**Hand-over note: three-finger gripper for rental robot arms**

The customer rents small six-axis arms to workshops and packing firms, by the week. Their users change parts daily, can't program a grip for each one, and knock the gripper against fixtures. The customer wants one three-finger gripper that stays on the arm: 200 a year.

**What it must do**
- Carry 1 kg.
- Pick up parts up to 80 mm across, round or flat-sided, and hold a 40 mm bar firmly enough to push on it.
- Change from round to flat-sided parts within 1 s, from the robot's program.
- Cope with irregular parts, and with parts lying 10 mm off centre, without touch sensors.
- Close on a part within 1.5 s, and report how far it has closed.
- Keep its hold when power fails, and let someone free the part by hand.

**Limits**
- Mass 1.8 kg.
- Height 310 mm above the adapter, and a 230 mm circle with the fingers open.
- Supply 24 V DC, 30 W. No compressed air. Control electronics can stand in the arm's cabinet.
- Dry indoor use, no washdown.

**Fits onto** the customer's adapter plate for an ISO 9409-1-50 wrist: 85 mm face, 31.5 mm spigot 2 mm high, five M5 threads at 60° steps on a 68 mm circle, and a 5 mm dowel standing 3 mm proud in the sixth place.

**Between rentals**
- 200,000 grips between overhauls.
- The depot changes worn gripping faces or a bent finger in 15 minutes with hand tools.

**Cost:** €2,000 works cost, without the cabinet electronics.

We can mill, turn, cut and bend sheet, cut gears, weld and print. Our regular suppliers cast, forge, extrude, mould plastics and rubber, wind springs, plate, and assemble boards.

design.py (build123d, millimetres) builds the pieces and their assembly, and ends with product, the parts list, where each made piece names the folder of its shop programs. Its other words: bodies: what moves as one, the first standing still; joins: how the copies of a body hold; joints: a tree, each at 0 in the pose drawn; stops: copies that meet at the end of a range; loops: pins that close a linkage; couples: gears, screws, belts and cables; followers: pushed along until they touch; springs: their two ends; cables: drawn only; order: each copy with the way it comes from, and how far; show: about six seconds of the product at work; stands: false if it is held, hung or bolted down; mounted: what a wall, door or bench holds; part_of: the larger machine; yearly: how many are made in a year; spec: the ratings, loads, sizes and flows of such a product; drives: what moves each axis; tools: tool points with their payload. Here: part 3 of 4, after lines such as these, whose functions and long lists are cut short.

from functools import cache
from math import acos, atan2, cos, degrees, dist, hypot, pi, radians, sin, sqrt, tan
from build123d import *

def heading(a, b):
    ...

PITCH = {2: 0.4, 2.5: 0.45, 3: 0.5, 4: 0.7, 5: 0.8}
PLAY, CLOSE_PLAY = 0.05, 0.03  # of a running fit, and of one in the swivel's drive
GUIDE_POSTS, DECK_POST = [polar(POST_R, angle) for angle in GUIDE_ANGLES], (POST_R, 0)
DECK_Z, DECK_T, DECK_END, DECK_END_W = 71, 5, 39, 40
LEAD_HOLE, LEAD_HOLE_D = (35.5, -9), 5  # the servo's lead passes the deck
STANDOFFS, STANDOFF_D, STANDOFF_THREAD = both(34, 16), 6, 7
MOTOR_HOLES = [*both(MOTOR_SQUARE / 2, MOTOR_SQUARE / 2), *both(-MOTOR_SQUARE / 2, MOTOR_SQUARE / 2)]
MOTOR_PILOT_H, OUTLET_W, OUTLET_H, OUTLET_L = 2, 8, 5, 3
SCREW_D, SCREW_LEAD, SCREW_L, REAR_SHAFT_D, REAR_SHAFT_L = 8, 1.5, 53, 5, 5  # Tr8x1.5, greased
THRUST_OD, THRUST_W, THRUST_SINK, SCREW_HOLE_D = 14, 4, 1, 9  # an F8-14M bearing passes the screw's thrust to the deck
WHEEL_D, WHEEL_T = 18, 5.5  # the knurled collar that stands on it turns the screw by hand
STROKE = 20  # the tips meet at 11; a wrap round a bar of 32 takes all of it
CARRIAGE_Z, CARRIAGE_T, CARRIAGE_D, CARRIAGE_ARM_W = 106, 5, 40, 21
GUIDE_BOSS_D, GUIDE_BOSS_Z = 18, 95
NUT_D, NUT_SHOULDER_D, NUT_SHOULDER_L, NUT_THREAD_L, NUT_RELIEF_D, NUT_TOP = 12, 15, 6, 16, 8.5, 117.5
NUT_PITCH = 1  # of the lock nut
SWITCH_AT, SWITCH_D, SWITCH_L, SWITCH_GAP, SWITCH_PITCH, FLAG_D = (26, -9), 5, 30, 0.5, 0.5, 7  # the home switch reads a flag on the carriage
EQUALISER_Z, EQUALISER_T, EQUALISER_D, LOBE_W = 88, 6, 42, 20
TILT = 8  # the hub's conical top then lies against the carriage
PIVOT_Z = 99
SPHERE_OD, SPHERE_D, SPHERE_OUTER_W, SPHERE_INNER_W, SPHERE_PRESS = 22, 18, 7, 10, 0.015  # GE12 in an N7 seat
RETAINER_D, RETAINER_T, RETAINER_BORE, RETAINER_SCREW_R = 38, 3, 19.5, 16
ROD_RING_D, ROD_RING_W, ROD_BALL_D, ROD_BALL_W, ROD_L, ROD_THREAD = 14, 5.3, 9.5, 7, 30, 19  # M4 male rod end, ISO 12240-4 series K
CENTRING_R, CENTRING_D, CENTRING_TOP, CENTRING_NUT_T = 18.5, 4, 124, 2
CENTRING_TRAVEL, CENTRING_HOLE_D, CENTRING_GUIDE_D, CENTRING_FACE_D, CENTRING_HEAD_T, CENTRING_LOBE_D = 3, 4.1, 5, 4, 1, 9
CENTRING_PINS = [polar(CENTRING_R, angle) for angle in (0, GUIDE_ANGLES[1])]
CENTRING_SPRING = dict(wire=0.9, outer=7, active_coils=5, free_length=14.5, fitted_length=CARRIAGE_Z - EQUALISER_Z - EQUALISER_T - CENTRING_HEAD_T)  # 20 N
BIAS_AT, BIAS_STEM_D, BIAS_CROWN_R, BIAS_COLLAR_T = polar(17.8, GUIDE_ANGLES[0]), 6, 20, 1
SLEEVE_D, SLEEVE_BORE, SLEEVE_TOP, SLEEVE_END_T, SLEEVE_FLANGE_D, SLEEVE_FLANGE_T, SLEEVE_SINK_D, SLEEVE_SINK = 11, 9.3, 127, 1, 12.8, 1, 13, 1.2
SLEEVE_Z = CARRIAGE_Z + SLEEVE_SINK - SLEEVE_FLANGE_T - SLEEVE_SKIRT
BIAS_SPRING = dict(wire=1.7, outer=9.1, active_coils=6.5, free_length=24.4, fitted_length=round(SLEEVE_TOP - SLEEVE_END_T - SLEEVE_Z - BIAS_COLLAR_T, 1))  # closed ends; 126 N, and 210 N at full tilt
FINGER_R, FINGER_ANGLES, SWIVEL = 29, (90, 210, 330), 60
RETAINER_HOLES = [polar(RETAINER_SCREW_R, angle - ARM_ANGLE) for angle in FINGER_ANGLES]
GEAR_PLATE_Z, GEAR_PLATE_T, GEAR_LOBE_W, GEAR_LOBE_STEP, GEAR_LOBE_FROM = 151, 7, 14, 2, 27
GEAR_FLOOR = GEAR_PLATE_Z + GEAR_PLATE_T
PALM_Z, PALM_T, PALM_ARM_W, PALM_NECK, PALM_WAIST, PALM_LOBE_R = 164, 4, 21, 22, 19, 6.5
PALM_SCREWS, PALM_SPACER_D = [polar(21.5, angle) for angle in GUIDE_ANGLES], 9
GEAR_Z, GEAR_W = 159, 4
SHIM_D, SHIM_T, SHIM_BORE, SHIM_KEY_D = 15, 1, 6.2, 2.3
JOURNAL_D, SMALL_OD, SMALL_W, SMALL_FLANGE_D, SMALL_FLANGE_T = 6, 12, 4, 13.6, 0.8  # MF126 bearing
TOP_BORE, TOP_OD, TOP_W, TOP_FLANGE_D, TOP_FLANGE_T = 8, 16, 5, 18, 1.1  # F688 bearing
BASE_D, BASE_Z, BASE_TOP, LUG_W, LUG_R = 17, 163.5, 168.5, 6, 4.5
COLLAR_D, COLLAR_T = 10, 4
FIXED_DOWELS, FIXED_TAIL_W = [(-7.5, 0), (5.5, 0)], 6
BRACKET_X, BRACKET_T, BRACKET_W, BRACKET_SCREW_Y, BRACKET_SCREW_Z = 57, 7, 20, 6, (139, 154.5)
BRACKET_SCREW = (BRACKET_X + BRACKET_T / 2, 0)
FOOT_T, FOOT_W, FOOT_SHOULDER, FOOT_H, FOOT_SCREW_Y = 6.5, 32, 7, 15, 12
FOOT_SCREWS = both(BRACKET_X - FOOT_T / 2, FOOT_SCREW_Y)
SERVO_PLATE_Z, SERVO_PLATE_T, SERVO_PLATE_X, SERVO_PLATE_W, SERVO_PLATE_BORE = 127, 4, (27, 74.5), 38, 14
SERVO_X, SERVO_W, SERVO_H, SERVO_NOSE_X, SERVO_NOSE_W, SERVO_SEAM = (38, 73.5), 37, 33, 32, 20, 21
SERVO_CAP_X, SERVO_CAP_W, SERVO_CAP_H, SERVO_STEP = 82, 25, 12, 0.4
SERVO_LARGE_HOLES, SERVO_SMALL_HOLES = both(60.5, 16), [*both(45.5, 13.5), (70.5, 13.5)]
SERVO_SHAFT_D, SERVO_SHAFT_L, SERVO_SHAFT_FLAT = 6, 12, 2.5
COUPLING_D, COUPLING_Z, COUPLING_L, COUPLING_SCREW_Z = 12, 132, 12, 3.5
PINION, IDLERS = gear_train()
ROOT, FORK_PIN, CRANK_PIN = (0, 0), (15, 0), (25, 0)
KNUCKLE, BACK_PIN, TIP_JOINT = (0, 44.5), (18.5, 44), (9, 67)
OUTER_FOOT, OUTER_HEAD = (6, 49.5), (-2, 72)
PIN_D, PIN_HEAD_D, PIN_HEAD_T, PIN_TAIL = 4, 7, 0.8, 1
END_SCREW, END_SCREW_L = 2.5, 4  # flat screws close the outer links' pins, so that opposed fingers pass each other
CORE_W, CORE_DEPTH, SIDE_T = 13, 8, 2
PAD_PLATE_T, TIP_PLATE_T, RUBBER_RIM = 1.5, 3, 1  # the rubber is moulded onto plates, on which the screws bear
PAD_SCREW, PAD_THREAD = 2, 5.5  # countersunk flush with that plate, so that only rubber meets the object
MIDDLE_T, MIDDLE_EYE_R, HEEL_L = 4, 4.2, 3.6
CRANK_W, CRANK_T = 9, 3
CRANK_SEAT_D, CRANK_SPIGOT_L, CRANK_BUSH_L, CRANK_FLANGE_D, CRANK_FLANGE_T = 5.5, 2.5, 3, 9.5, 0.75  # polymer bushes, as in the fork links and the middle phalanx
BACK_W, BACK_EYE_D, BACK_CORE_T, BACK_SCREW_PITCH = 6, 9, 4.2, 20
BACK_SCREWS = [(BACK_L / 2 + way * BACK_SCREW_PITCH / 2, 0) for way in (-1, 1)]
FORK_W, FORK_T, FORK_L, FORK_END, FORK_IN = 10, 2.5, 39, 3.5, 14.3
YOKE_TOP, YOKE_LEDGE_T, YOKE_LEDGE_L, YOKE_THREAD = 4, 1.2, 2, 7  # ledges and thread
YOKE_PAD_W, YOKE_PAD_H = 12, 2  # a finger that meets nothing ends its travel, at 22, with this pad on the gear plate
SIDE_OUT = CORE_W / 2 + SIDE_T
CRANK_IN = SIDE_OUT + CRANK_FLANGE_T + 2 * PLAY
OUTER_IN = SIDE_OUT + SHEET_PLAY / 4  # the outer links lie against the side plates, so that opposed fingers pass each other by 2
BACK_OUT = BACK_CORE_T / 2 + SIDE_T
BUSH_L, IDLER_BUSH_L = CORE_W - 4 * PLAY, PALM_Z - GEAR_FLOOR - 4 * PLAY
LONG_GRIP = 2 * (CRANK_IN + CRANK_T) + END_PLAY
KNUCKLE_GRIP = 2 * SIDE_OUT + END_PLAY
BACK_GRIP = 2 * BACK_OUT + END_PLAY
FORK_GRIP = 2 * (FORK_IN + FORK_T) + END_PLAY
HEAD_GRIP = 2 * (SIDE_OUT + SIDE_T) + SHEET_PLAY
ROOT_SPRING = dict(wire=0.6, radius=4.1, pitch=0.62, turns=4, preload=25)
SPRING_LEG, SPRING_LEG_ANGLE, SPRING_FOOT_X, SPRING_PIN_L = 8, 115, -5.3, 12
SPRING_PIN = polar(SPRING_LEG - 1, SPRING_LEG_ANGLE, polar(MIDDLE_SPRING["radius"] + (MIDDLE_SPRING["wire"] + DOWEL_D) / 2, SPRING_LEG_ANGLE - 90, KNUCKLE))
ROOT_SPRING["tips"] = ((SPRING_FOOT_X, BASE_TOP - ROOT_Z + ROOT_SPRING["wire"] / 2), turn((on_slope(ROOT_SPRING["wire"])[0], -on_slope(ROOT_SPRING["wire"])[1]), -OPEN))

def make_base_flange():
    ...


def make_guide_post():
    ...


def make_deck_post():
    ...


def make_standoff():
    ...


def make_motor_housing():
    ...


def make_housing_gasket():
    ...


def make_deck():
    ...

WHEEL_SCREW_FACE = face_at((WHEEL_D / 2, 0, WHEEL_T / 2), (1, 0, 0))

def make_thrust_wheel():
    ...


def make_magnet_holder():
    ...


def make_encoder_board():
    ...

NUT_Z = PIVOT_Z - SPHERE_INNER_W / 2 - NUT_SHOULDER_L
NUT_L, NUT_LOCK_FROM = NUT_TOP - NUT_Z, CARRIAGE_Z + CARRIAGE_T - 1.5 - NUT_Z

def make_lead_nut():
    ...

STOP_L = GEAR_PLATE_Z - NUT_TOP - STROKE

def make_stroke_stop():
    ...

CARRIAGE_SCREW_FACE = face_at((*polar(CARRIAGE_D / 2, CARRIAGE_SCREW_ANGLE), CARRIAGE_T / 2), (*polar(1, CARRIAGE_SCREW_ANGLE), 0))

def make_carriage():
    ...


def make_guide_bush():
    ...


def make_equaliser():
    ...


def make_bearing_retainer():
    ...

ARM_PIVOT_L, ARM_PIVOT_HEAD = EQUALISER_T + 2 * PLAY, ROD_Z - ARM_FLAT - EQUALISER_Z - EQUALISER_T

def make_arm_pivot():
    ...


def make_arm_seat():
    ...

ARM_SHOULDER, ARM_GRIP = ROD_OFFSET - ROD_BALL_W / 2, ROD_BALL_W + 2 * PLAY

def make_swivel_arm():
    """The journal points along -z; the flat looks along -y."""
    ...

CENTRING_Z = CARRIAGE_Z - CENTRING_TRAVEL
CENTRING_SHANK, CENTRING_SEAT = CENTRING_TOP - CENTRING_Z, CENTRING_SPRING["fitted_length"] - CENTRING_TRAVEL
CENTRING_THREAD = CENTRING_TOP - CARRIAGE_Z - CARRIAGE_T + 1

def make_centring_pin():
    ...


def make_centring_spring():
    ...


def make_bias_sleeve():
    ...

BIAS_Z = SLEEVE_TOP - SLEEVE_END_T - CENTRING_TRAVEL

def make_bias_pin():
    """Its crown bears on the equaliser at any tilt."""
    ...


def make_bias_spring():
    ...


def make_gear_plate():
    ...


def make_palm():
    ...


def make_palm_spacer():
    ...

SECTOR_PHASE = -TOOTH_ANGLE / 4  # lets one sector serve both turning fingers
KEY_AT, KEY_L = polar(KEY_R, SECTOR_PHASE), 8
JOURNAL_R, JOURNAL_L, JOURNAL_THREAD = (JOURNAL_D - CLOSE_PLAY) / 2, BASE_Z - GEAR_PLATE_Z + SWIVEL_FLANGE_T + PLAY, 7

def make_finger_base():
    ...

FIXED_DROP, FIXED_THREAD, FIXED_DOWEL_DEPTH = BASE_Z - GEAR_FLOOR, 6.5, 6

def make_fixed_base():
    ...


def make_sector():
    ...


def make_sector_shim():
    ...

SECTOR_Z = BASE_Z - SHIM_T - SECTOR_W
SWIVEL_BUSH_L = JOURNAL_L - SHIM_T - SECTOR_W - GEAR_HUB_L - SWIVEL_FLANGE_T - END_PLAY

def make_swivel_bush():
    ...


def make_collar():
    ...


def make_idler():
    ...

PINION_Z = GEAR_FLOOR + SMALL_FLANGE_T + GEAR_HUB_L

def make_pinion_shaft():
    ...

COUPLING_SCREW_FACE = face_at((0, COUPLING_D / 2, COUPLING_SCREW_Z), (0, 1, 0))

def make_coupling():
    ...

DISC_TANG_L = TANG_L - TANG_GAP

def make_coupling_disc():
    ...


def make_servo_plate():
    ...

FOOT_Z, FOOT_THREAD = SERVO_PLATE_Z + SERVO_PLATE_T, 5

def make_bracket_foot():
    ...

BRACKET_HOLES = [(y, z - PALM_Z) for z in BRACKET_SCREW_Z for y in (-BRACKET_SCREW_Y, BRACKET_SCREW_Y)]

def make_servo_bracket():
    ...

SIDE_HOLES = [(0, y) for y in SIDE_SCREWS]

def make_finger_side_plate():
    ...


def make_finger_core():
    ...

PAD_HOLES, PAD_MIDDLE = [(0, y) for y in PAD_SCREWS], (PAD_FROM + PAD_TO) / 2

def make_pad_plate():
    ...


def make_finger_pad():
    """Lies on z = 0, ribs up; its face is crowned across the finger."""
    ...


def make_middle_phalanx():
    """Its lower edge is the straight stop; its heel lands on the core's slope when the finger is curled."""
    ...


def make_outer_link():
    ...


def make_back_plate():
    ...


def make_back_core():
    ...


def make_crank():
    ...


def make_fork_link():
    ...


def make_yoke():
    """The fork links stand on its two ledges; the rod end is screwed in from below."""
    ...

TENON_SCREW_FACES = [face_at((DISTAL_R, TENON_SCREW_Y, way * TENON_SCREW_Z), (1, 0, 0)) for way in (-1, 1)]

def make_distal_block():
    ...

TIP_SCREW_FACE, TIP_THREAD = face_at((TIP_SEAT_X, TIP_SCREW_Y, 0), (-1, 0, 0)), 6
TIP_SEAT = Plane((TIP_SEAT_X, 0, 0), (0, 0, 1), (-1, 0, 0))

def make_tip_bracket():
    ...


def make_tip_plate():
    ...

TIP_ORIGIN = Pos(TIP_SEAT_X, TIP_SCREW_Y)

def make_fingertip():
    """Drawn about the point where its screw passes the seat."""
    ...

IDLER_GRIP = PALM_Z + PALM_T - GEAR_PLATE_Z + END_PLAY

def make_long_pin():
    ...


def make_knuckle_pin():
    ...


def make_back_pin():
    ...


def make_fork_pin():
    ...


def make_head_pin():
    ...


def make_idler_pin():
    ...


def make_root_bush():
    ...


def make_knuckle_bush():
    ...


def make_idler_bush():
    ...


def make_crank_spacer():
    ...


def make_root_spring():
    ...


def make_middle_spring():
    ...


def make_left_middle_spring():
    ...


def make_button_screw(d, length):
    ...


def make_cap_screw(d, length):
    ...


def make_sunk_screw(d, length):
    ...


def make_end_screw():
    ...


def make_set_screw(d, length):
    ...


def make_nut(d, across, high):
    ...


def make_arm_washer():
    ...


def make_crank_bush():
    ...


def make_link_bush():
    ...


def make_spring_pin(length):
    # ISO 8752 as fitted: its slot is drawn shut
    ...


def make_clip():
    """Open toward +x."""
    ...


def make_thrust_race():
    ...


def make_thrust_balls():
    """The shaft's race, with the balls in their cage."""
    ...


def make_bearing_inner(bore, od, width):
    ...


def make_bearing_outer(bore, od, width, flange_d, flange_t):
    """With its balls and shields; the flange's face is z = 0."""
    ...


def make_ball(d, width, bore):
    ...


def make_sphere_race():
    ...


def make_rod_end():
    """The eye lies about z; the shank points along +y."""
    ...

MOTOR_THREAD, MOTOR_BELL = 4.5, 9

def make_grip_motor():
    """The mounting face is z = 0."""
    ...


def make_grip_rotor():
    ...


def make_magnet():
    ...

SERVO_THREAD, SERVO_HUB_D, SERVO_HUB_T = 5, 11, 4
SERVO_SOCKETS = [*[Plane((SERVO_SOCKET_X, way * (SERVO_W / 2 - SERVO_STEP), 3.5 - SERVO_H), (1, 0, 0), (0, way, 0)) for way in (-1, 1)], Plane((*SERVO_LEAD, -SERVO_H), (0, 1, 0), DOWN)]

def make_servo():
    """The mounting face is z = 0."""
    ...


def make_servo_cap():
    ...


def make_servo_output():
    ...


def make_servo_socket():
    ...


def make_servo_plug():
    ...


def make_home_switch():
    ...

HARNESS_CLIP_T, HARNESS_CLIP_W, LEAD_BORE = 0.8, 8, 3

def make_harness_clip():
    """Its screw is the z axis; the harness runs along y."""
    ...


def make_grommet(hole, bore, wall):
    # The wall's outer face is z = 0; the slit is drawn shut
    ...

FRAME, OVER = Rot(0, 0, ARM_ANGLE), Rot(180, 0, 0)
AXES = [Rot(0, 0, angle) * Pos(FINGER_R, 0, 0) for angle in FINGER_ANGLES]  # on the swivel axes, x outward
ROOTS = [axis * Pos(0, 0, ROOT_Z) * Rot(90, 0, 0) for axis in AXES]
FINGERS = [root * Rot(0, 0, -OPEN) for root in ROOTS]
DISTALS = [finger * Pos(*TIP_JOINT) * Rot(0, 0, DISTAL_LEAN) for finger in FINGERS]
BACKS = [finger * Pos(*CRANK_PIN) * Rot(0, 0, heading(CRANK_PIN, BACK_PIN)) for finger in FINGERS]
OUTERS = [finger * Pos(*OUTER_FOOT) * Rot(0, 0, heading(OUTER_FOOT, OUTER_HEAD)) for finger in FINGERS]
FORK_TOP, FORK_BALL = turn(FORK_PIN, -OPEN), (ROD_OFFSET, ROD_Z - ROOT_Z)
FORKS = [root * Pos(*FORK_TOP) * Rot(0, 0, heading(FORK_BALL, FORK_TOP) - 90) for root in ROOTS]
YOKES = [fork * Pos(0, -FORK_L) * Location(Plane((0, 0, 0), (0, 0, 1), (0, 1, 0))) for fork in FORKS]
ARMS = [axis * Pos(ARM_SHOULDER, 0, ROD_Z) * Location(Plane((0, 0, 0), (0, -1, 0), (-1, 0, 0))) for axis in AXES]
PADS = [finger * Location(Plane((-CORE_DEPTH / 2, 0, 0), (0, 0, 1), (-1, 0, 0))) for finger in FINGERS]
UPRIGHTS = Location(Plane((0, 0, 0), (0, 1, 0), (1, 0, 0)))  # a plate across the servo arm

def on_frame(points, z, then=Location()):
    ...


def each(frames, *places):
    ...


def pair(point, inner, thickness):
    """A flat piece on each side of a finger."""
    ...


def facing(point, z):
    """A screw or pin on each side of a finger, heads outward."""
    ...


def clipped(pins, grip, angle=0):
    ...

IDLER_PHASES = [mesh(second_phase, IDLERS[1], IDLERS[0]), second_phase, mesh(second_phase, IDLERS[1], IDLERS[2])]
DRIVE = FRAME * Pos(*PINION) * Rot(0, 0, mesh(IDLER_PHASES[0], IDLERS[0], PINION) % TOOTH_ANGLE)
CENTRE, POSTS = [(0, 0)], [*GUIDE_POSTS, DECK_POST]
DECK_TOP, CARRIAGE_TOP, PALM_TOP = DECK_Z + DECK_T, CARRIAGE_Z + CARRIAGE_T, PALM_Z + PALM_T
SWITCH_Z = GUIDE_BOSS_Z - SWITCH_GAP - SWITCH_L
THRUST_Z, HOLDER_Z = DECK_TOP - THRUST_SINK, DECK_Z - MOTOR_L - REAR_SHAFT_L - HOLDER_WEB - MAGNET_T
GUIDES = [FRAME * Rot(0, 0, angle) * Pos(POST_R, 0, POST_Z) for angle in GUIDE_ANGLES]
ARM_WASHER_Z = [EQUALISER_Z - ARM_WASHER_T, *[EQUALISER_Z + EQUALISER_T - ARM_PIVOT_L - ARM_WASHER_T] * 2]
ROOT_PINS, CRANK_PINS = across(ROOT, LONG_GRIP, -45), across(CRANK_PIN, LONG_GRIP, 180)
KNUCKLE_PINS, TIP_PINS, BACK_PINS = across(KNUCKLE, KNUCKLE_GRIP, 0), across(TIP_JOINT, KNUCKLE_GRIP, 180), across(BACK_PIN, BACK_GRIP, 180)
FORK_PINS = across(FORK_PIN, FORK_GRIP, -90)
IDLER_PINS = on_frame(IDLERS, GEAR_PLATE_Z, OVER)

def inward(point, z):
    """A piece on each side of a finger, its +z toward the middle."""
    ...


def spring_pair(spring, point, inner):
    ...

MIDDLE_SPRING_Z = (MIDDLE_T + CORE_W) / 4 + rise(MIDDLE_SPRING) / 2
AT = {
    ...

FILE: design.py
    "Wheel set screw with thread lock": on_frame(CENTRE, THRUST_Z + THRUST_W, Location(WHEEL_SCREW_FACE.offset(SCREW_D / 2 + 4 - WHEEL_D / 2))),
    "Standoff": on_frame(STANDOFFS, DECK_TOP),
    "Standoff screw": [*on_frame(STANDOFFS, DECK_Z, OVER), *on_frame(STANDOFFS, FOOT_Z)],
    "Home switch": on_frame([SWITCH_AT], SWITCH_Z),
    "Switch nut": on_frame([SWITCH_AT], DECK_TOP),
    "Lead nut": on_frame(CENTRE, NUT_Z),
    "Lock nut": on_frame(CENTRE, CARRIAGE_TOP),
    "Carriage": on_frame(CENTRE, CARRIAGE_Z),
    "Carriage set screw with thread lock": on_frame(CENTRE, CARRIAGE_Z, Location(CARRIAGE_SCREW_FACE.offset(NUT_D / 2 + 6 - CARRIAGE_D / 2))),
    "Guide bush": on_frame(GUIDE_POSTS, GUIDE_BOSS_Z),
    "Centring pin": on_frame(CENTRING_PINS, CENTRING_Z, OVER),
    "Centring spring": on_frame(CENTRING_PINS, CARRIAGE_Z - CENTRING_SPRING["fitted_length"]),
    "Centring nut": [FRAME * Pos(*p, CARRIAGE_TOP + k * CENTRING_NUT_T) * Rot(0, 0, heading((0, 0), p) + 90) for p in CENTRING_PINS for k in (0, 1)],
    "Bias sleeve": on_frame([BIAS_AT], SLEEVE_Z),
    "Bias pin": on_frame([BIAS_AT], BIAS_Z, OVER),
    "Bias spring": on_frame([BIAS_AT], SLEEVE_Z + BIAS_COLLAR_T),
    "Bias clip": on_frame([BIAS_AT], SLEEVE_TOP),
    "Spherical bearing ball": on_frame(CENTRE, PIVOT_Z),
    "Spherical bearing race": on_frame(CENTRE, PIVOT_Z),
    "Equaliser": on_frame(CENTRE, EQUALISER_Z),
    "Bearing retainer": on_frame(CENTRE, EQUALISER_Z - RETAINER_T),
    "Retainer screw": on_frame(RETAINER_HOLES, EQUALISER_Z - RETAINER_T, OVER),
    "Arm seat": each(AXES[:1], Pos(0, 0, EQUALISER_Z + EQUALISER_T)),
    "Arm pivot": each(AXES[1:], Pos(0, 0, EQUALISER_Z + EQUALISER_T - ARM_PIVOT_L)),
    "Swivel arm": ARMS,
    "Arm washer": [axis * Pos(0, 0, z) for axis, z in zip(AXES, ARM_WASHER_Z)],
    "Arm screw with thread lock": [axis * Pos(0, 0, z) * OVER for axis, z in zip(AXES, ARM_WASHER_Z)],
    "Rod end ball": each(ARMS, Pos(0, 0, -ROD_BALL_W / 2)),
    "Rod end": each(FORKS, Pos(0, -dist(FORK_TOP, FORK_BALL)) * Rot(0, 90, 0)),
    "Arm clip": clipped(ARMS, ARM_GRIP),
    "Rod nut": each(YOKES, Pos(0, 0, -FORK_END - YOKE_LEDGE_T) * OVER),
    "Yoke": YOKES,
    "Fork link": each(FORKS, *pair((0, 0), FORK_IN, FORK_T)),
    "Fork screw with thread lock": each(FORKS, *facing((0, -FORK_L), FORK_IN + FORK_T)),
    "Servo": on_frame(CENTRE, SERVO_PLATE_Z),
    "Servo cap": on_frame([(SERVO_X[1] - SERVO_STEP, 0)], SERVO_PLATE_Z - SERVO_H),
    "Servo output": [DRIVE * Pos(0, 0, SERVO_PLATE_Z)],
    "Servo socket": each(on_frame(CENTRE, SERVO_PLATE_Z), *SERVO_SOCKETS),
    "Servo plug": each(on_frame(CENTRE, SERVO_PLATE_Z), SERVO_SOCKETS[2]),
    "Servo plate": on_frame(CENTRE, SERVO_PLATE_Z),
    "Servo screw": on_frame(SERVO_LARGE_HOLES, FOOT_Z),
    "Small servo screw": on_frame(SERVO_SMALL_HOLES, FOOT_Z),
    "Bracket foot": on_frame([(BRACKET_X - FOOT_T, 0)], FOOT_Z, UPRIGHTS),
    "Foot screw": on_frame(FOOT_SCREWS, SERVO_PLATE_Z, OVER),
    "Servo bracket": on_frame([(BRACKET_X, 0)], PALM_Z, UPRIGHTS),
    "Bracket screw": each(on_frame([(BRACKET_X, 0)], PALM_Z, UPRIGHTS), *[Pos(*p, BRACKET_T) for p in BRACKET_HOLES]),
    "Coupling": [DRIVE * Pos(0, 0, COUPLING_Z)],
    "Coupling set screw with thread lock": [DRIVE * Pos(0, 0, COUPLING_Z) * Location(COUPLING_SCREW_FACE.offset(SERVO_SHAFT_FLAT + 4 - COUPLING_D / 2))],
    "Coupling disc": [DRIVE * Pos(0, 0, COUPLING_Z + COUPLING_L - DISC_TANG_L)],
    "Gear plate": on_frame(CENTRE, GEAR_PLATE_Z),
    "Stroke stop": on_frame(CENTRE, GEAR_PLATE_Z - STOP_L),
    "Stop screw": on_frame(CENTRE, GEAR_PLATE_Z - STOP_L, OVER),
    "Swivel bush": each(AXES[1:], Pos(0, 0, GEAR_PLATE_Z + SWIVEL_BUSH_L) * OVER),
    "Swivel bearing inner": [DRIVE * Pos(0, 0, GEAR_FLOOR + SMALL_FLANGE_T)],
    "Swivel bearing outer": [DRIVE * Pos(0, 0, GEAR_FLOOR + SMALL_FLANGE_T)],
    "Fixed base": each(AXES[:1], Pos(0, 0, BASE_Z)),
    "Fixed base dowel": each(AXES[:1], *[Pos(*p, GEAR_FLOOR + FIXED_DOWEL_DEPTH - 1 - SPRING_PIN_L) for p in FIXED_DOWELS]),
    "Fixed base screw": each(AXES[:1], Pos(0, 0, GEAR_PLATE_Z) * OVER),
    "Finger base": each(AXES[1:], Pos(0, 0, BASE_Z)),
    "Sector shim": each(AXES[1:], Pos(0, 0, BASE_Z - SHIM_T) * Rot(0, 0, SECTOR_PHASE)),
    "Sector": each(AXES[1:], Pos(0, 0, SECTOR_Z) * Rot(0, 0, 180 + SECTOR_PHASE)),
    "Sector dowel": each(AXES[1:], Pos(*KEY_AT, SECTOR_Z + 0.2)),
    "Collar": each(AXES[1:], Pos(0, 0, BASE_Z - JOURNAL_L - COLLAR_T)),
    "Collar screw with thread lock": each(AXES[1:], Pos(0, 0, BASE_Z - JOURNAL_L - COLLAR_T) * OVER),
    "Pinion shaft": [DRIVE * Pos(0, 0, PINION_Z)],
    "Pinion bearing inner": [DRIVE * Pos(0, 0, PALM_TOP + TOP_FLANGE_T)],
    "Pinion bearing outer": [DRIVE * Pos(0, 0, PALM_TOP + TOP_FLANGE_T)],
    "Idler": [FRAME * Pos(*p, GEAR_Z) * Rot(0, 0, phase) for p, phase in zip(IDLERS, IDLER_PHASES)],
    "Idler bush": on_frame(IDLERS, GEAR_FLOOR + 2 * PLAY),
    "Palm spacer": on_frame(PALM_SCREWS, GEAR_FLOOR),
    "Palm": on_frame(CENTRE, PALM_Z),
    "Palm screw": on_frame(PALM_SCREWS, PALM_TOP),
    "Palm arm screw": on_frame([BRACKET_SCREW], PALM_TOP),
    "Root bush": each(FINGERS, Pos(*ROOT, -BUSH_L / 2)),
    "Knuckle bush": each(FINGERS, Pos(*KNUCKLE, -BUSH_L / 2)),
    "Root spring": each(ROOTS, *spring_pair(ROOT_SPRING, ROOT, LUG_W / 2)),
    "Crank bush": each(FINGERS, *inward(ROOT, CRANK_IN + CRANK_BUSH_L - CRANK_FLANGE_T)),
    "Crank": each(FINGERS, *pair((0, 0), CRANK_IN, CRANK_T)),
    "Crank spacer": each(FINGERS, *inward(CRANK_PIN, CRANK_IN + CRANK_SPIGOT_L)),
    "Fork bush": each(FINGERS, *facing(FORK_PIN, CRANK_IN + CRANK_T + CRANK_FLANGE_T - CRANK_BUSH_L)),
    "Fork link bush": each(FORKS, *inward((0, 0), FORK_IN + CRANK_BUSH_L - CRANK_FLANGE_T)),

    "Back plate": each(BACKS, *pair((0, 0), BACK_CORE_T / 2, SIDE_T)),
    "Back core": each(BACKS, Pos(0, 0, -BACK_CORE_T / 2)),
    "Back screw with thread lock": each(BACKS, *[Pos(*p, BACK_OUT) for p in BACK_SCREWS]),
    "Back nut": each(BACKS, *[Pos(*p, -BACK_OUT) * OVER for p in BACK_SCREWS]),
    "Finger core": each(FINGERS, Pos(0, 0, -CORE_W / 2)),
    "Finger side plate": each(FINGERS, *pair((0, 0), CORE_W / 2, SIDE_T)),
    "Side screw": each(FINGERS, *[place for p in SIDE_HOLES for place in facing(p, SIDE_OUT)]),
    "Pad plate": PADS,
    "Finger pad": PADS,
    "Pad screw": each(PADS, *[Pos(*p, PAD_PLATE_T) for p in PAD_HOLES]),
    "Middle phalanx": each(FINGERS, Pos(0, 0, -MIDDLE_T / 2)),
    "Link bush": each(FINGERS, *[Pos(*p, -MIDDLE_T / 2) for p in (BACK_PIN, TIP_JOINT)]),
    "Spring pin": each(FINGERS, Pos(*SPRING_PIN, -SPRING_PIN_L / 2)),
    "Middle spring": each(FINGERS, Pos(*KNUCKLE, -MIDDLE_SPRING_Z)),
    "Left middle spring": each(FINGERS, Pos(*KNUCKLE, MIDDLE_SPRING_Z)),
    "Outer link": each(OUTERS, *pair((0, 0), OUTER_IN, SIDE_T)),
    "Distal block": DISTALS,
    "Tip bracket": DISTALS,
    "Tenon screw": each(DISTALS, *TENON_SCREW_FACES),
    "Tip plate": each(DISTALS, TIP_SEAT),
    "Fingertip": each(DISTALS, TIP_ORIGIN),
    "Tip screw with thread lock": each(DISTALS, TIP_SCREW_FACE.offset(TIP_PLATE_T)),
    "Long pin": ROOT_PINS + CRANK_PINS,
    "Knuckle pin": KNUCKLE_PINS + TIP_PINS,
    "Idler pin": IDLER_PINS,
    "Back pin": BACK_PINS,
    "Fork pin": FORK_PINS,
    "Head pin": each(FINGERS, *[Pos(*p, -HEAD_GRIP / 2) for p in (OUTER_FOOT, OUTER_HEAD)]),
    "End screw with thread lock": each(FINGERS, *facing(OUTER_FOOT, HEAD_GRIP / 2), *facing(OUTER_HEAD, HEAD_GRIP / 2)),
    "Long pin clip": clipped(ROOT_PINS + CRANK_PINS, LONG_GRIP),
    "Knuckle clip": clipped(KNUCKLE_PINS + TIP_PINS, KNUCKLE_GRIP),
    "Idler clip": clipped(IDLER_PINS, IDLER_GRIP),
    "Back clip": clipped(BACK_PINS, BACK_GRIP),
    "Fork clip": clipped(FORK_PINS, FORK_GRIP),
}

if __name__ == "__main__":
    assembly = Compound(children=[
        *[at * make_base_flange() for at in AT["Base flange"]],  # Base flange
        *[at * make_guide_post() for at in AT["Guide post"]],  # Guide post
        *[at * make_deck_post() for at in AT["Deck post"]],  # Deck post
        *[at * make_sunk_screw(5, 12) for at in AT["Post foot screw"]],  # Post foot screw
        *[at * make_button_screw(5, 10) for at in AT["Post screw with thread lock"]],  # Post screw with thread lock
        *[at * make_encoder_board() for at in AT["Encoder board"]],  # Encoder board
        *[at * make_button_screw(3, 6) for at in AT["Board screw"]],  # Board screw
        *[at * make_harness_clip() for at in AT["Harness clip"]],  # Harness clip
        *[at * make_button_screw(3, 6) for at in AT["Harness screw"]],  # Harness screw
        *[at * make_grip_motor() for at in AT["Grip motor"]],  # Grip motor
        *[at * make_grip_rotor() for at in AT["Grip rotor"]],  # Grip rotor
        *[at * make_magnet_holder() for at in AT["Magnet holder"]],  # Magnet holder
        *[at * make_magnet() for at in AT["Encoder magnet"]],  # Encoder magnet
        *[at * make_housing_gasket() for at in AT["Housing gasket"]],  # Housing gasket
        *[at * make_motor_housing() for at in AT["Motor housing"]],  # Motor housing
        *[at * make_deck() for at in AT["Deck"]],  # Deck
        *[at * make_grommet(LEAD_HOLE_D, LEAD_BORE, DECK_T) for at in AT["Deck grommet"]],  # Deck grommet
        *[at * make_sunk_screw(3, 16) for at in AT["Ear screw with thread lock"]],  # Ear screw with thread lock
        *[at * make_cap_screw(3, 8) for at in AT["Motor screw"]],  # Motor screw
        *[at * make_thrust_race() for at in AT["Thrust bearing race"]],  # Thrust bearing race
        *[at * make_thrust_balls() for at in AT["Thrust bearing balls"]],  # Thrust bearing balls
        *[at * make_thrust_wheel() for at in AT["Thrust wheel"]],  # Thrust wheel
        *[at * make_set_screw(3, 4) for at in AT["Wheel set screw with thread lock"]],  # Wheel set screw with thread lock
        *[at * make_standoff() for at in AT["Standoff"]],  # Standoff
        *[at * make_cap_screw(3, 10) for at in AT["Standoff screw"]],  # Standoff screw
        *[at * make_home_switch() for at in AT["Home switch"]],  # Home switch
        *[at * make_nut(5, 8, 2.5) for at in AT["Switch nut"]],  # Switch nut
        *[at * make_lead_nut() for at in AT["Lead nut"]],  # Lead nut
        *[at * make_nut(12, 18, 6) for at in AT["Lock nut"]],  # Lock nut
        *[at * make_carriage() for at in AT["Carriage"]],  # Carriage
        *[at * make_set_screw(2.5, 6) for at in AT["Carriage set screw with thread lock"]],  # Carriage set screw with thread lock
        *[at * make_guide_bush() for at in AT["Guide bush"]],  # Guide bush
        *[at * make_centring_pin() for at in AT["Centring pin"]],  # Centring pin
        *[at * make_centring_spring() for at in AT["Centring spring"]],  # Centring spring
        *[at * make_nut(CENTRING_D, 7, CENTRING_NUT_T) for at in AT["Centring nut"]],  # Centring nut
        *[at * make_bias_sleeve() for at in AT["Bias sleeve"]],  # Bias sleeve
        *[at * make_bias_pin() for at in AT["Bias pin"]],  # Bias pin
        *[at * make_bias_spring() for at in AT["Bias spring"]],  # Bias spring
        *[at * make_clip() for at in AT["Bias clip"]],  # Bias clip
        *[at * make_ball(SPHERE_D, SPHERE_INNER_W, NUT_D) for at in AT["Spherical bearing ball"]],  # Spherical bearing ball
        *[at * make_sphere_race() for at in AT["Spherical bearing race"]],  # Spherical bearing race
        *[at * make_equaliser() for at in AT["Equaliser"]],  # Equaliser
        *[at * make_bearing_retainer() for at in AT["Bearing retainer"]],  # Bearing retainer
        *[at * make_cap_screw(3, 8) for at in AT["Retainer screw"]],  # Retainer screw
        *[at * make_arm_seat() for at in AT["Arm seat"]],  # Arm seat
        *[at * make_arm_pivot() for at in AT["Arm pivot"]],  # Arm pivot
        *[at * make_swivel_arm() for at in AT["Swivel arm"]],  # Swivel arm
        *[at * make_arm_washer() for at in AT["Arm washer"]],  # Arm washer
        *[at * make_button_screw(4, 16) for at in AT["Arm screw with thread lock"]],  # Arm screw with thread lock
        *[at * make_ball(ROD_BALL_D, ROD_BALL_W, PIN_D) for at in AT["Rod end ball"]],  # Rod end ball
        *[at * make_rod_end() for at in AT["Rod end"]],  # Rod end
        *[at * make_clip() for at in AT["Arm clip"]],  # Arm clip
        *[at * make_nut(4, 7, 2) for at in AT["Rod nut"]],  # Rod nut
        *[at * make_yoke() for at in AT["Yoke"]],  # Yoke
        *[at * make_fork_link() for at in AT["Fork link"]],  # Fork link
        *[at * make_button_screw(4, 8) for at in AT["Fork screw with thread lock"]],  # Fork screw with thread lock
        *[at * make_servo() for at in AT["Servo"]],  # Servo
        *[at * make_servo_cap() for at in AT["Servo cap"]],  # Servo cap
        *[at * make_servo_output() for at in AT["Servo output"]],  # Servo output
        *[at * make_servo_socket() for at in AT["Servo socket"]],  # Servo socket
        *[at * make_servo_plug() for at in AT["Servo plug"]],  # Servo plug
        *[at * make_servo_plate() for at in AT["Servo plate"]],  # Servo plate
        *[at * make_cap_screw(3, 8) for at in AT["Servo screw"]],  # Servo screw
        *[at * make_cap_screw(2.5, 8) for at in AT["Small servo screw"]],  # Small servo screw
        *[at * make_bracket_foot() for at in AT["Bracket foot"]],  # Bracket foot
        *[at * make_sunk_screw(3, 8) for at in AT["Foot screw"]],  # Foot screw
        *[at * make_servo_bracket() for at in AT["Servo bracket"]],  # Servo bracket
        *[at * make_cap_screw(4, 12) for at in AT["Bracket screw"]],  # Bracket screw
        *[at * make_coupling() for at in AT["Coupling"]],  # Coupling
        *[at * make_set_screw(3, 4) for at in AT["Coupling set screw with thread lock"]],  # Coupling set screw with thread lock
        *[at * make_coupling_disc() for at in AT["Coupling disc"]],  # Coupling disc
        *[at * make_gear_plate() for at in AT["Gear plate"]],  # Gear plate
        *[at * make_stroke_stop() for at in AT["Stroke stop"]],  # Stroke stop
        *[at * make_cap_screw(4, 20) for at in AT["Stop screw"]],  # Stop screw
        *[at * make_swivel_bush() for at in AT["Swivel bush"]],  # Swivel bush
        *[at * make_bearing_inner(JOURNAL_D, SMALL_OD, SMALL_W) for at in AT["Swivel bearing inner"]],  # Swivel bearing inner
        *[at * make_bearing_outer(JOURNAL_D, SMALL_OD, SMALL_W, SMALL_FLANGE_D, SMALL_FLANGE_T) for at in AT["Swivel bearing outer"]],  # Swivel bearing outer
        *[at * make_fixed_base() for at in AT["Fixed base"]],  # Fixed base
        *[at * make_spring_pin(SPRING_PIN_L) for at in AT["Fixed base dowel"]],  # Fixed base dowel
        *[at * make_cap_screw(4, 12) for at in AT["Fixed base screw"]],  # Fixed base screw
        *[at * make_finger_base() for at in AT["Finger base"]],  # Finger base
        *[at * make_sector_shim() for at in AT["Sector shim"]],  # Sector shim
        *[at * make_sector() for at in AT["Sector"]],  # Sector
        *[at * make_spring_pin(KEY_L) for at in AT["Sector dowel"]],  # Sector dowel
        *[at * make_collar() for at in AT["Collar"]],  # Collar
        *[at * make_cap_screw(3, 10) for at in AT["Collar screw with thread lock"]],  # Collar screw with thread lock
        *[at * make_pinion_shaft() for at in AT["Pinion shaft"]],  # Pinion shaft
        *[at * make_bearing_inner(TOP_BORE, TOP_OD, TOP_W) for at in AT["Pinion bearing inner"]],  # Pinion bearing inner
        *[at * make_bearing_outer(TOP_BORE, TOP_OD, TOP_W, TOP_FLANGE_D, TOP_FLANGE_T) for at in AT["Pinion bearing outer"]],  # Pinion bearing outer
        *[at * make_idler() for at in AT["Idler"]],  # Idler
        *[at * make_idler_bush() for at in AT["Idler bush"]],  # Idler bush
        *[at * make_palm_spacer() for at in AT["Palm spacer"]],  # Palm spacer
        *[at * make_palm() for at in AT["Palm"]],  # Palm
        *[at * make_sunk_screw(4, 16) for at in AT["Palm screw"]],  # Palm screw
        *[at * make_sunk_screw(4, 10) for at in AT["Palm arm screw"]],  # Palm arm screw
        *[at * make_root_bush() for at in AT["Root bush"]],  # Root bush
        *[at * make_knuckle_bush() for at in AT["Knuckle bush"]],  # Knuckle bush
        *[at * make_root_spring() for at in AT["Root spring"]],  # Root spring
        *[at * make_crank_bush() for at in AT["Crank bush"]],  # Crank bush
        *[at * make_crank() for at in AT["Crank"]],  # Crank
        *[at * make_crank_spacer() for at in AT["Crank spacer"]],  # Crank spacer
        *[at * make_crank_bush() for at in AT["Fork bush"]],  # Fork bush
        *[at * make_crank_bush() for at in AT["Fork link bush"]],  # Fork link bush
        *[at * make_back_plate() for at in AT["Back plate"]],  # Back plate
        *[at * make_back_core() for at in AT["Back core"]],  # Back core
        *[at * make_cap_screw(2, 10) for at in AT["Back screw with thread lock"]],  # Back screw with thread lock
        *[at * make_nut(2, 4, 1.6) for at in AT["Back nut"]],  # Back nut
        *[at * make_finger_core() for at in AT["Finger core"]],  # Finger core
        *[at * make_finger_side_plate() for at in AT["Finger side plate"]],  # Finger side plate
        *[at * make_button_screw(2.5, 6) for at in AT["Side screw"]],  # Side screw
        *[at * make_pad_plate() for at in AT["Pad plate"]],  # Pad plate
        *[at * make_finger_pad() for at in AT["Finger pad"]],  # Finger pad
        *[at * make_sunk_screw(PAD_SCREW, 6) for at in AT["Pad screw"]],  # Pad screw
        *[at * make_middle_phalanx() for at in AT["Middle phalanx"]],  # Middle phalanx
        *[at * make_link_bush() for at in AT["Link bush"]],  # Link bush
        *[at * make_spring_pin(SPRING_PIN_L) for at in AT["Spring pin"]],  # Spring pin
        *[at * make_middle_spring() for at in AT["Middle spring"]],  # Middle spring
        *[at * make_left_middle_spring() for at in AT["Left middle spring"]],  # Left middle spring
        *[at * make_outer_link() for at in AT["Outer link"]],  # Outer link
        *[at * make_distal_block() for at in AT["Distal block"]],  # Distal block
        *[at * make_tip_bracket() for at in AT["Tip bracket"]],  # Tip bracket
        *[at * make_button_screw(2.5, 16) for at in AT["Tenon screw"]],  # Tenon screw
        *[at * make_tip_plate() for at in AT["Tip plate"]],  # Tip plate
        *[at * make_fingertip() for at in AT["Fingertip"]],  # Fingertip
        *[at * make_button_screw(3, 8) for at in AT["Tip screw with thread lock"]],  # Tip screw with thread lock
        *[at * make_long_pin() for at in AT["Long pin"]],  # Long pin
        *[at * make_knuckle_pin() for at in AT["Knuckle pin"]],  # Knuckle pin
        *[at * make_idler_pin() for at in AT["Idler pin"]],  # Idler pin
        *[at * make_back_pin() for at in AT["Back pin"]],  # Back pin
        *[at * make_fork_pin() for at in AT["Fork pin"]],  # Fork pin
        *[at * make_head_pin() for at in AT["Head pin"]],  # Head pin
        *[at * make_end_screw() for at in AT["End screw with thread lock"]],  # End screw with thread lock
        *[at * make_clip() for at in AT["Long pin clip"]],  # Long pin clip
        *[at * make_clip() for at in AT["Knuckle clip"]],  # Knuckle clip
        *[at * make_clip() for at in AT["Idler clip"]],  # Idler clip
        *[at * make_clip() for at in AT["Back clip"]],  # Back clip
        *[at * make_clip() for at in AT["Fork clip"]],  # Fork clip
    ])


# ======================================================================== The product
def copies(name, *numbers):
    return [f"{name}-{n}" for n in numbers or range(1, len(AT[name]) + 1)]


def every(*names):
    return [copy for name in names for copy in copies(name)]


def share(finger, *names):
    """The copies of these pieces that belong to one finger."""
    return [f"{name}-{n}" for name in names for count in [len(AT[name]) // 3] for n in range((finger - 1) * count + 1, finger * count + 1)]


def point(frame, x=0, y=0, z=0):
    return [round(v, 4) for v in (frame * Pos(x, y, z)).position]


def way(frame, x=0, y=0, z=1):
    return [round(v, 6) for v in ((frame * Pos(x, y, z)).position - frame.position).normalized()]


def thread(d, start, end, pitch=None, male=False):
    return {"male": male, "d": d, "pitch": pitch or PITCH[d], "from": list(start), "to": list(end)}


ALUMINIUM, STAINLESS, BRONZE, ACETAL, RUBBER = "aluminium 6061-T6", "stainless steel 303", "phosphor bronze", "acetal (POM)", "rubber NBR"
STEEL, PIN_STEEL = "alloy steel 42CrMo4", "stainless steel 420"  # both bought quenched and tempered, 600 MPa yield or more
BRIGHT, BLACK = "aluminium", "black anodised"
MADE = {
    (ALUMINIUM, BRIGHT): ["Base flange", "Deck post", "Standoff", "Magnet holder", "Stroke stop", "Arm seat", "Yoke", "Fork link", "Crank", "Back core", "Pad plate", "Tip bracket", "Tip plate", "Palm spacer"],
    (ALUMINIUM, BLACK): ["Deck", "Carriage", "Bearing retainer", "Servo plate", "Bracket foot", "Servo bracket", "Gear plate", "Palm", "Collar", "Back plate", "Finger side plate", "Outer link", "Distal block"],
    ("aluminium 7075-T6", BLACK): ["Fixed base"],
    ("aluminium 7075-T6", BRIGHT): ["Equaliser", "Bias sleeve", "Coupling", "Finger core", "Middle phalanx"],
    ("aluminium 6063-T6", BRIGHT): ["Motor housing"],
    (STAINLESS, "stainless steel"): ["Guide post", "Arm pivot", "Thrust wheel"],
    (PIN_STEEL, "stainless steel"): ["Swivel arm", "Centring pin", "Bias pin", "Long pin", "Knuckle pin", "Idler pin", "Back pin", "Fork pin", "Head pin"],
    (STEEL, "nickel"): ["Pinion shaft", "Idler", "Sector"],
    (STEEL, "blackened steel"): ["Finger base"],
    (BRONZE, "bronze"): ["Lead nut", "Guide bush", "Swivel bush", "Root bush", "Knuckle bush", "Idler bush", "Coupling disc"],
    ("brass C260", "brass"): ["Sector shim"],
    (ACETAL, "black plastic"): ["Crank spacer"],
    ("foam", "light grey plastic"): ["Housing gasket"],
    (RUBBER, "black rubber"): ["Finger pad", "Fingertip"],
    ("stainless spring steel 301", "stainless steel"): ["Root spring"],
    ("spring steel", "zinc steel"): ["Middle spring", "Left middle spring", "Centring spring"],
    ("chrome-silicon spring steel", "blackened steel"): ["Bias spring"],
    ("FR4", "green"): ["Encoder board"],
}
STANDARD = {
    "ISO10642 M5x12": ["Post foot screw"], "ISO7380 M5x10": ["Post screw with thread lock"], "ISO7380 M3x6": ["Board screw", "Harness screw"], "ISO10642 M3x8": ["Foot screw"],
    "ISO10642 M2x6": ["Pad screw"], "ISO10642 M3x16": ["Ear screw with thread lock"], "ISO10642 M4x16": ["Palm screw"], "ISO10642 M4x10": ["Palm arm screw"], "ISO4762 M3x8": ["Motor screw", "Retainer screw", "Servo screw"],
    "ISO4762 M3x10": ["Standoff screw", "Collar screw with thread lock"], "ISO4762 M2.5x8": ["Small servo screw"], "ISO4762 M4x12": ["Bracket screw", "Fixed base screw"],
    "ISO4762 M2x10": ["Back screw with thread lock"], "ISO7380 M4x16": ["Arm screw with thread lock"], "ISO7380 M4x8": ["Fork screw with thread lock"], "ISO7380 M3x8": ["Tip screw with thread lock"],
    "ISO7380 M2.5x6": ["Side screw"], "ISO7380 M2.5x16": ["Tenon screw"], "ISO4026 M2.5x6": ["Carriage set screw with thread lock"],
    "ISO4026 M3x4": ["Coupling set screw with thread lock", "Wheel set screw with thread lock"], "ISO4762 M4x20": ["Stop screw"],
    "ISO4035 M12x1": ["Lock nut"], "ISO4035 M5x0.5": ["Switch nut"], "ISO4035 M4": ["Rod nut", "Centring nut"], "ISO4032 M2": ["Back nut"], "ISO7089 M4": ["Arm washer"],
    "DIN6799 3.2": ["Arm clip", "Bias clip", "Long pin clip", "Knuckle clip", "Idler clip", "Back clip", "Fork clip"],
}
MOTOR = "NEMA 17 stepper motor 42 x 48 with integral Tr8x1.5 lead screw, rear shaft 5 x 5 and flying leads, 24 V, 2 A, 1.4 ohm, 0.59 N m"
SERVO = "smart servo 12 V 1.4 A with 193:1 gearbox and absolute encoder, RS-485, 0.8 N m rated, 2.5 N m stall"
SPHERE, ROD_END = "spherical plain bearing GE12C 12 x 22 x 10", "rod end M4 male, 4 mm bore, PTFE lined"
SMALL_BEARING, TOP_BEARING = "flanged ball bearing MF126ZZ 6 x 12 x 4", "flanged ball bearing F688ZZ 8 x 16 x 5"
THRUST_BEARING = "thrust ball bearing F8-14M 8 x 14 x 4"
STEELY = {"material": "steel", "finish": "stainless steel"}

pieces = {name: {"folder": name.lower().replace(" ", "_"), "material": material, "finish": finish} for (material, finish), names in MADE.items() for name in names}
pieces |= {name: {"bought": standard, "finish": "stainless steel"} for standard, names in STANDARD.items() for name in names}
pieces |= {
    "Grip motor": {"bought": MOTOR, "material": "steel", "finish": "blackened steel", "grams": 300,
                   "threads": [thread(3, (*p, 0), (*p, -MOTOR_THREAD)) for p in MOTOR_HOLES]},
    "Grip rotor": {"bought": MOTOR, **STEELY, "grams": 110, "threads": [thread(SCREW_D, (0, 0, MOTOR_PILOT_H + 2), (0, 0, SCREW_L), SCREW_LEAD, True)]},
    "Servo": {"bought": SERVO, "material": "aluminium", "finish": BRIGHT, "grams": 72,
              "threads": [thread(d, (*p, 0), (*p, -SERVO_THREAD)) for d, holes in ((3, SERVO_LARGE_HOLES), (2.5, SERVO_SMALL_HOLES)) for p in holes]},
    "Servo cap": {"bought": SERVO, "material": "PA6-GF30", "finish": "black plastic", "grams": 4},
    "Servo socket": {"bought": SERVO, "material": "PA6", "finish": "black plastic", "grams": 0.15},
    "Servo output": {"bought": SERVO, **STEELY, "grams": 6},
    "Servo plug": {"bought": "keyed 4-pole plug with crimped lead, 3 A", "material": "PA6", "finish": "white plastic", "grams": 0.3},
    "Encoder magnet": {"bought": "NdFeB magnet 6 x 2.5, diametrically magnetised", "material": "steel", "finish": "nickel", "grams": 0.53},
    "Harness clip": {"bought": "nylon P-clip for an 8 mm cable", "material": "PA6", "finish": "black plastic", "grams": 0.3},
    **{name: {"bought": "flanged polymer plain bearing 4 x 5.5 x 3, flange 9.5 x 0.75", "material": ACETAL, "finish": "white plastic", "grams": 0.1} for name in ("Crank bush", "Fork bush", "Fork link bush")},
    "Link bush": {"bought": "polymer plain bearing 4 x 5.5 x 4", "material": ACETAL, "finish": "white plastic", "grams": 0.06},
    "End screw with thread lock": {"bought": "wafer head socket screw M2.5 x 4, head 7 x 0.8", **STEELY, "grams": 0.33, "threads": [thread(END_SCREW, (0, 0, 0), (0, 0, -END_SCREW_L), male=True)]},
    "Thrust bearing race": {"bought": THRUST_BEARING, **STEELY, "grams": 0.7},
    "Thrust bearing balls": {"bought": THRUST_BEARING, **STEELY, "grams": 1.4},
    "Spring pin": {"bought": "slotted spring pin ISO 8752 2 x 12", **STEELY, "grams": 0.19},
    "Fixed base dowel": {"bought": "slotted spring pin ISO 8752 2 x 12", **STEELY, "grams": 0.19},
    "Sector dowel": {"bought": "slotted spring pin ISO 8752 2 x 8", **STEELY, "grams": 0.13},
    "Home switch": {"bought": "inductive home switch M5x0.5, 1 mm range on all metals, 10 to 30 V PNP, with lead", **STEELY, "grams": 4, "threads": [thread(SWITCH_D, (0, 0, 0), (0, 0, SWITCH_L), SWITCH_PITCH, True)]},
    "Deck grommet": {"bought": "slit rubber grommet for a 5 mm hole, 3 mm bore", "material": "rubber", "finish": "black rubber", "grams": 0.1},
    "Spherical bearing ball": {"bought": SPHERE, **STEELY, "grams": 8},
    "Spherical bearing race": {"bought": SPHERE, **STEELY, "grams": 8},
    "Rod end": {"bought": ROD_END, "material": "steel", "finish": "blackened steel", "grams": 6, "threads": [thread(4, (0, ROD_L - ROD_THREAD, 0), (0, ROD_L, 0), male=True)]},
    "Rod end ball": {"bought": ROD_END, **STEELY, "grams": 2},
    "Swivel bearing inner": {"bought": SMALL_BEARING, **STEELY, "grams": 0.6},
    "Swivel bearing outer": {"bought": SMALL_BEARING, **STEELY, "grams": 1.3},
    "Pinion bearing inner": {"bought": TOP_BEARING, **STEELY, "grams": 1.4},
    "Pinion bearing outer": {"bought": TOP_BEARING, **STEELY, "grams": 3.1},
}
pieces["Lead nut"]["threads"] = [thread(SCREW_D, (0, 0, 0), (0, 0, NUT_THREAD_L), SCREW_LEAD), thread(NUT_D, (0, 0, NUT_LOCK_FROM), (0, 0, NUT_L), NUT_PITCH, True)]
pieces["Thrust wheel"]["threads"] = [thread(SCREW_D, (0, 0, 0), (0, 0, WHEEL_T), SCREW_LEAD)]
pieces["Centring pin"]["threads"] = [thread(CENTRING_D, (0, 0, CENTRING_THREAD - CENTRING_SHANK), (0, 0, -CENTRING_SHANK), male=True)]
pieces["Yoke"]["threads"] = [thread(4, (0, 0, YOKE_TOP + YOKE_PAD_H), (0, 0, -FORK_END - YOKE_LEDGE_T)), *[thread(4, (x * FORK_IN, 0, 0), (x * (FORK_IN - YOKE_THREAD), 0, 0)) for x in (-1, 1)]]
for name in ("Root spring", "Middle spring", "Left middle spring"):
    pieces[name]["flexible"] = True

UP, BELOW = [0, 0, 1], [0, 0, -1]
ARM_PARTS = ("Swivel arm", "Arm washer", "Arm screw with thread lock", "Rod end ball", "Arm clip")
bodies = {
    "frame": copies("Base flange"),
    "screw": every("Grip rotor", "Magnet holder", "Encoder magnet", "Thrust wheel", "Wheel set screw with thread lock", "Thrust bearing balls"),
    "carriage": every("Carriage", "Lead nut", "Lock nut", "Carriage set screw with thread lock", "Guide bush", "Bias sleeve", "Spherical bearing ball"),
    **{f"centring {n}": copies("Centring pin", n) + copies("Centring spring", n) + copies("Centring nut", 2 * n - 1, 2 * n) for n in (1, 2)},
    "bias": every("Bias pin", "Bias spring", "Bias clip"),
    "equaliser": every("Equaliser", "Spherical bearing race", "Bearing retainer", "Retainer screw", "Arm seat") + share(1, *ARM_PARTS),
    "pinion": every("Pinion shaft", "Coupling", "Coupling set screw with thread lock", "Coupling disc", "Servo output", "Pinion bearing inner", "Swivel bearing inner"),
    **{f"idler {n}": copies("Idler", n) + copies("Idler bush", n) for n in (1, 2, 3)},
}
# The sprung pins: their joint, place, pin and spring, what holds each back, and what it lands on
PLUNGERS = [*[(f"centring {n}", at, f"Centring pin-{n}", f"Centring spring-{n}", f"Centring nut-{2 * n - 1}", "Carriage-1") for n, at in enumerate(CENTRING_PINS, 1)],
            ("bias", BIAS_AT, "Bias pin-1", "Bias spring-1", "Bias clip-1", "Bias sleeve-1")]
STRAIGHT, LEVEL = {f"middle {n}": 0 for n in (1, 2, 3)}, {"equaliser.tilt": 0, "equaliser.lean": 0}
joints = [
    {"name": "grip", "type": "slide", "on": "frame", "moves": "carriage", "at": [0, 0, CARRIAGE_Z], "axis": UP, "range": [0, STROKE], "after": {"swivel": SWIVEL, **STRAIGHT, **LEVEL}},
    {"name": "screw", "type": "hinge", "on": "frame", "moves": "screw", "at": [0, 0, DECK_Z], "axis": BELOW},
    {"name": "equaliser", "type": "ball", "on": "carriage", "moves": "equaliser", "at": [0, 0, PIVOT_Z], "axis": UP, "range": [-TILT, TILT], "after": {"grip": 6, "swivel": SWIVEL, **STRAIGHT}},
    *[{"name": name, "type": "slide", "on": "carriage", "moves": name, "at": point(FRAME, *at, CARRIAGE_Z), "axis": UP, "range": [0, CENTRING_TRAVEL]} for name, at, *_ in PLUNGERS],
    {"name": "swivel", "type": "hinge", "on": "frame", "moves": "pinion", "at": point(DRIVE, z=PINION_Z), "axis": BELOW, "range": [0, SWIVEL]},
    *[{"name": f"idler {n}", "type": "hinge", "on": "frame", "moves": f"idler {n}", "at": point(FRAME, *at, GEAR_Z), "axis": BELOW} for n, at in enumerate(IDLERS, 1)],
]
couples = [{"follows": "screw", "drive": "grip", "ratio": 360 / SCREW_LEAD, "between": ["Grip rotor-1", "Lead nut-1"]}]
couples += [{"follows": follower, "drive": driver, "ratio": ratio, "between": between} for follower, driver, ratio, between in (
    ("idler 1", "swivel", -1, ["Idler-1", "Pinion shaft-1"]), ("idler 2", "idler 1", -1, ["Idler-2", "Idler-1"]), ("idler 3", "idler 2", -1, ["Idler-3", "Idler-2"]),
    ("base 2", "idler 2", -1, ["Sector-1", "Idler-2"]), ("base 3", "idler 3", -1, ["Sector-2", "Idler-3"]))]
joins = [["Encoder magnet-1", "Magnet holder-1", "glue"], ["Magnet holder-1", "Grip rotor-1", "glue"], ["Servo plug-1", "Servo socket-3", "press"], ["Spherical bearing race-1", "Equaliser-1", "press"],
         ["Pinion bearing outer-1", "Palm-1", "glue"], ["Pinion bearing inner-1", "Pinion shaft-1", "glue"], ["Swivel bearing inner-1", "Pinion shaft-1", "glue"],
         *[[bush, "Carriage-1", "press"] for bush in copies("Guide bush")], *[[part, "Gear plate-1", "press"] for part in every("Swivel bearing outer", "Idler pin", "Fixed base dowel")],
         ["Bias sleeve-1", "Carriage-1", "glue"], *[[bush, "Gear plate-1", "glue"] for bush in copies("Swivel bush")], *[[bush, gear, "glue"] for bush, gear in zip(copies("Idler bush"), copies("Idler"))]]
followers = [{"joint": name, "between": [pin, "Equaliser-1"], "toward": -1} for name, _, pin, *_ in PLUNGERS]
springs = [{"copy": spring, "from": ["carriage", point(at, z=sizes["fitted_length"])], "to": [name, point(at)]}
           for (name, _, _, spring, *_), at, sizes in zip(PLUNGERS, AT["Centring spring"] + AT["Bias spring"], (CENTRING_SPRING, CENTRING_SPRING, BIAS_SPRING))]
stops = [{"joint": "grip", "at": 0, "between": ["Guide bush-1", "Guide post-1"]}, {"joint": "grip", "at": STROKE, "between": ["Lead nut-1", "Stroke stop-1"]},
         *[{"joint": joint, "at": at, "between": ["Equaliser-1", "Carriage-1"]} for joint in LEVEL for at in (-TILT, TILT)],
         *[{"joint": name, "at": at, "between": [copy, guide]} for name, _, pin, _, keeper, guide in PLUNGERS for at, copy in ((0, keeper), (CENTRING_TRAVEL, pin))]]
loops = []


def put(names, source=None, travel=30):
    return {"put": list(names)} | ({"from": source, "travel": travel} if source else {})


def group(name, *steps):
    return {"group": name, "steps": list(steps)}


def along_axis(name, *numbers, travel=30):
    """Screws, pins, nuts and washers come in along their own axis."""
    return [put([copy], way(AT[name][int(copy.rpartition("-")[2]) - 1]), travel) for copy in copies(name, *numbers)]


def clip_on(name, *numbers, travel=6):
    return [put([copy], way(AT[name][int(copy.rpartition("-")[2]) - 1], -1, 0, 0), travel) for copy in copies(name, *numbers)]


def bearing(name, n):
    return copies(f"{name} inner", n) + copies(f"{name} outer", n)


OUTWARD = way(FRAME, 1, 0, 0)
# The leads are plugged in last, from outside; the order lists no leads
order = [
    put(copies("Base flange")), put(every("Deck post", "Harness clip", "Housing gasket"), UP), put(copies("Post foot screw", 3), BELOW),
    put(copies("Encoder board"), UP, 150), put(every("Board screw", "Harness screw"), UP), put(copies("Motor housing"), UP, 150),
    group("deck", put(copies("Deck")), put(copies("Deck grommet"), UP, 8), put(copies("Standoff"), UP), put(copies("Standoff screw", 1, 2), BELOW),
          group("motor", put(every("Grip motor", "Grip rotor")), put(copies("Magnet holder"), BELOW), put(copies("Encoder magnet"), BELOW)), put(["@motor"], BELOW, 60), put(copies("Motor screw"), UP),
          put(every("Thrust bearing race", "Thrust bearing balls"), UP, 60), put(copies("Thrust wheel"), UP, 60), *along_axis("Wheel set screw with thread lock"),
          *[put([post], way(at, 1, 0, 0)) for post, at in zip(copies("Guide post"), GUIDES)], *along_axis("Ear screw with thread lock")),
    put(["@deck"], UP, 150), put(copies("Post foot screw", 1, 2), BELOW), put(copies("Post screw with thread lock", 3), UP), put(copies("Home switch"), BELOW), put(copies("Switch nut"), UP),
    group("equaliser", put(copies("Equaliser")), put(every("Spherical bearing race", "Spherical bearing ball"), BELOW), put(copies("Bearing retainer"), BELOW), put(copies("Retainer screw"), BELOW),
          put(every("Arm seat", "Arm pivot"), UP), put(copies("Swivel arm"), UP), put(copies("Arm washer"), BELOW), put(copies("Arm screw with thread lock"), BELOW), put(copies("Lead nut"), BELOW, 40),
          group("carriage", put(copies("Carriage")), put(copies("Guide bush"), UP), put(copies("Centring spring"), BELOW), put(copies("Centring pin"), BELOW), put(copies("Centring nut", 1, 3), UP), put(copies("Centring nut", 2, 4), UP),
                group("bias", put(copies("Bias sleeve")), put(copies("Bias spring"), BELOW), put(copies("Bias pin"), BELOW, 40), *clip_on("Bias clip")), put(["@bias"], BELOW, 40)),
          put(["@carriage"], UP), put(copies("Lock nut"), UP), *along_axis("Carriage set screw with thread lock")),
    put(["@equaliser"], UP, 80),
    group("servo", put(copies("Servo plate")), put(copies("Bracket foot"), UP), put(copies("Foot screw"), BELOW), put(every("Servo", "Servo cap", "Servo socket", "Servo output"), BELOW),
          put(every("Servo screw", "Small servo screw"), UP), put(copies("Coupling"), UP), *along_axis("Coupling set screw with thread lock")),
    put(["@servo"], UP, 60), put(copies("Standoff screw", 3, 4), UP), put(copies("Coupling disc"), UP), *along_axis("Servo plug", travel=6),
]
gear_steps = [put(copies("Gear plate")), put(copies("Swivel bush"), BELOW), put(bearing("Swivel bearing", 1), UP), put(copies("Fixed base dowel"), UP), *along_axis("Idler pin")]
finger_steps = []
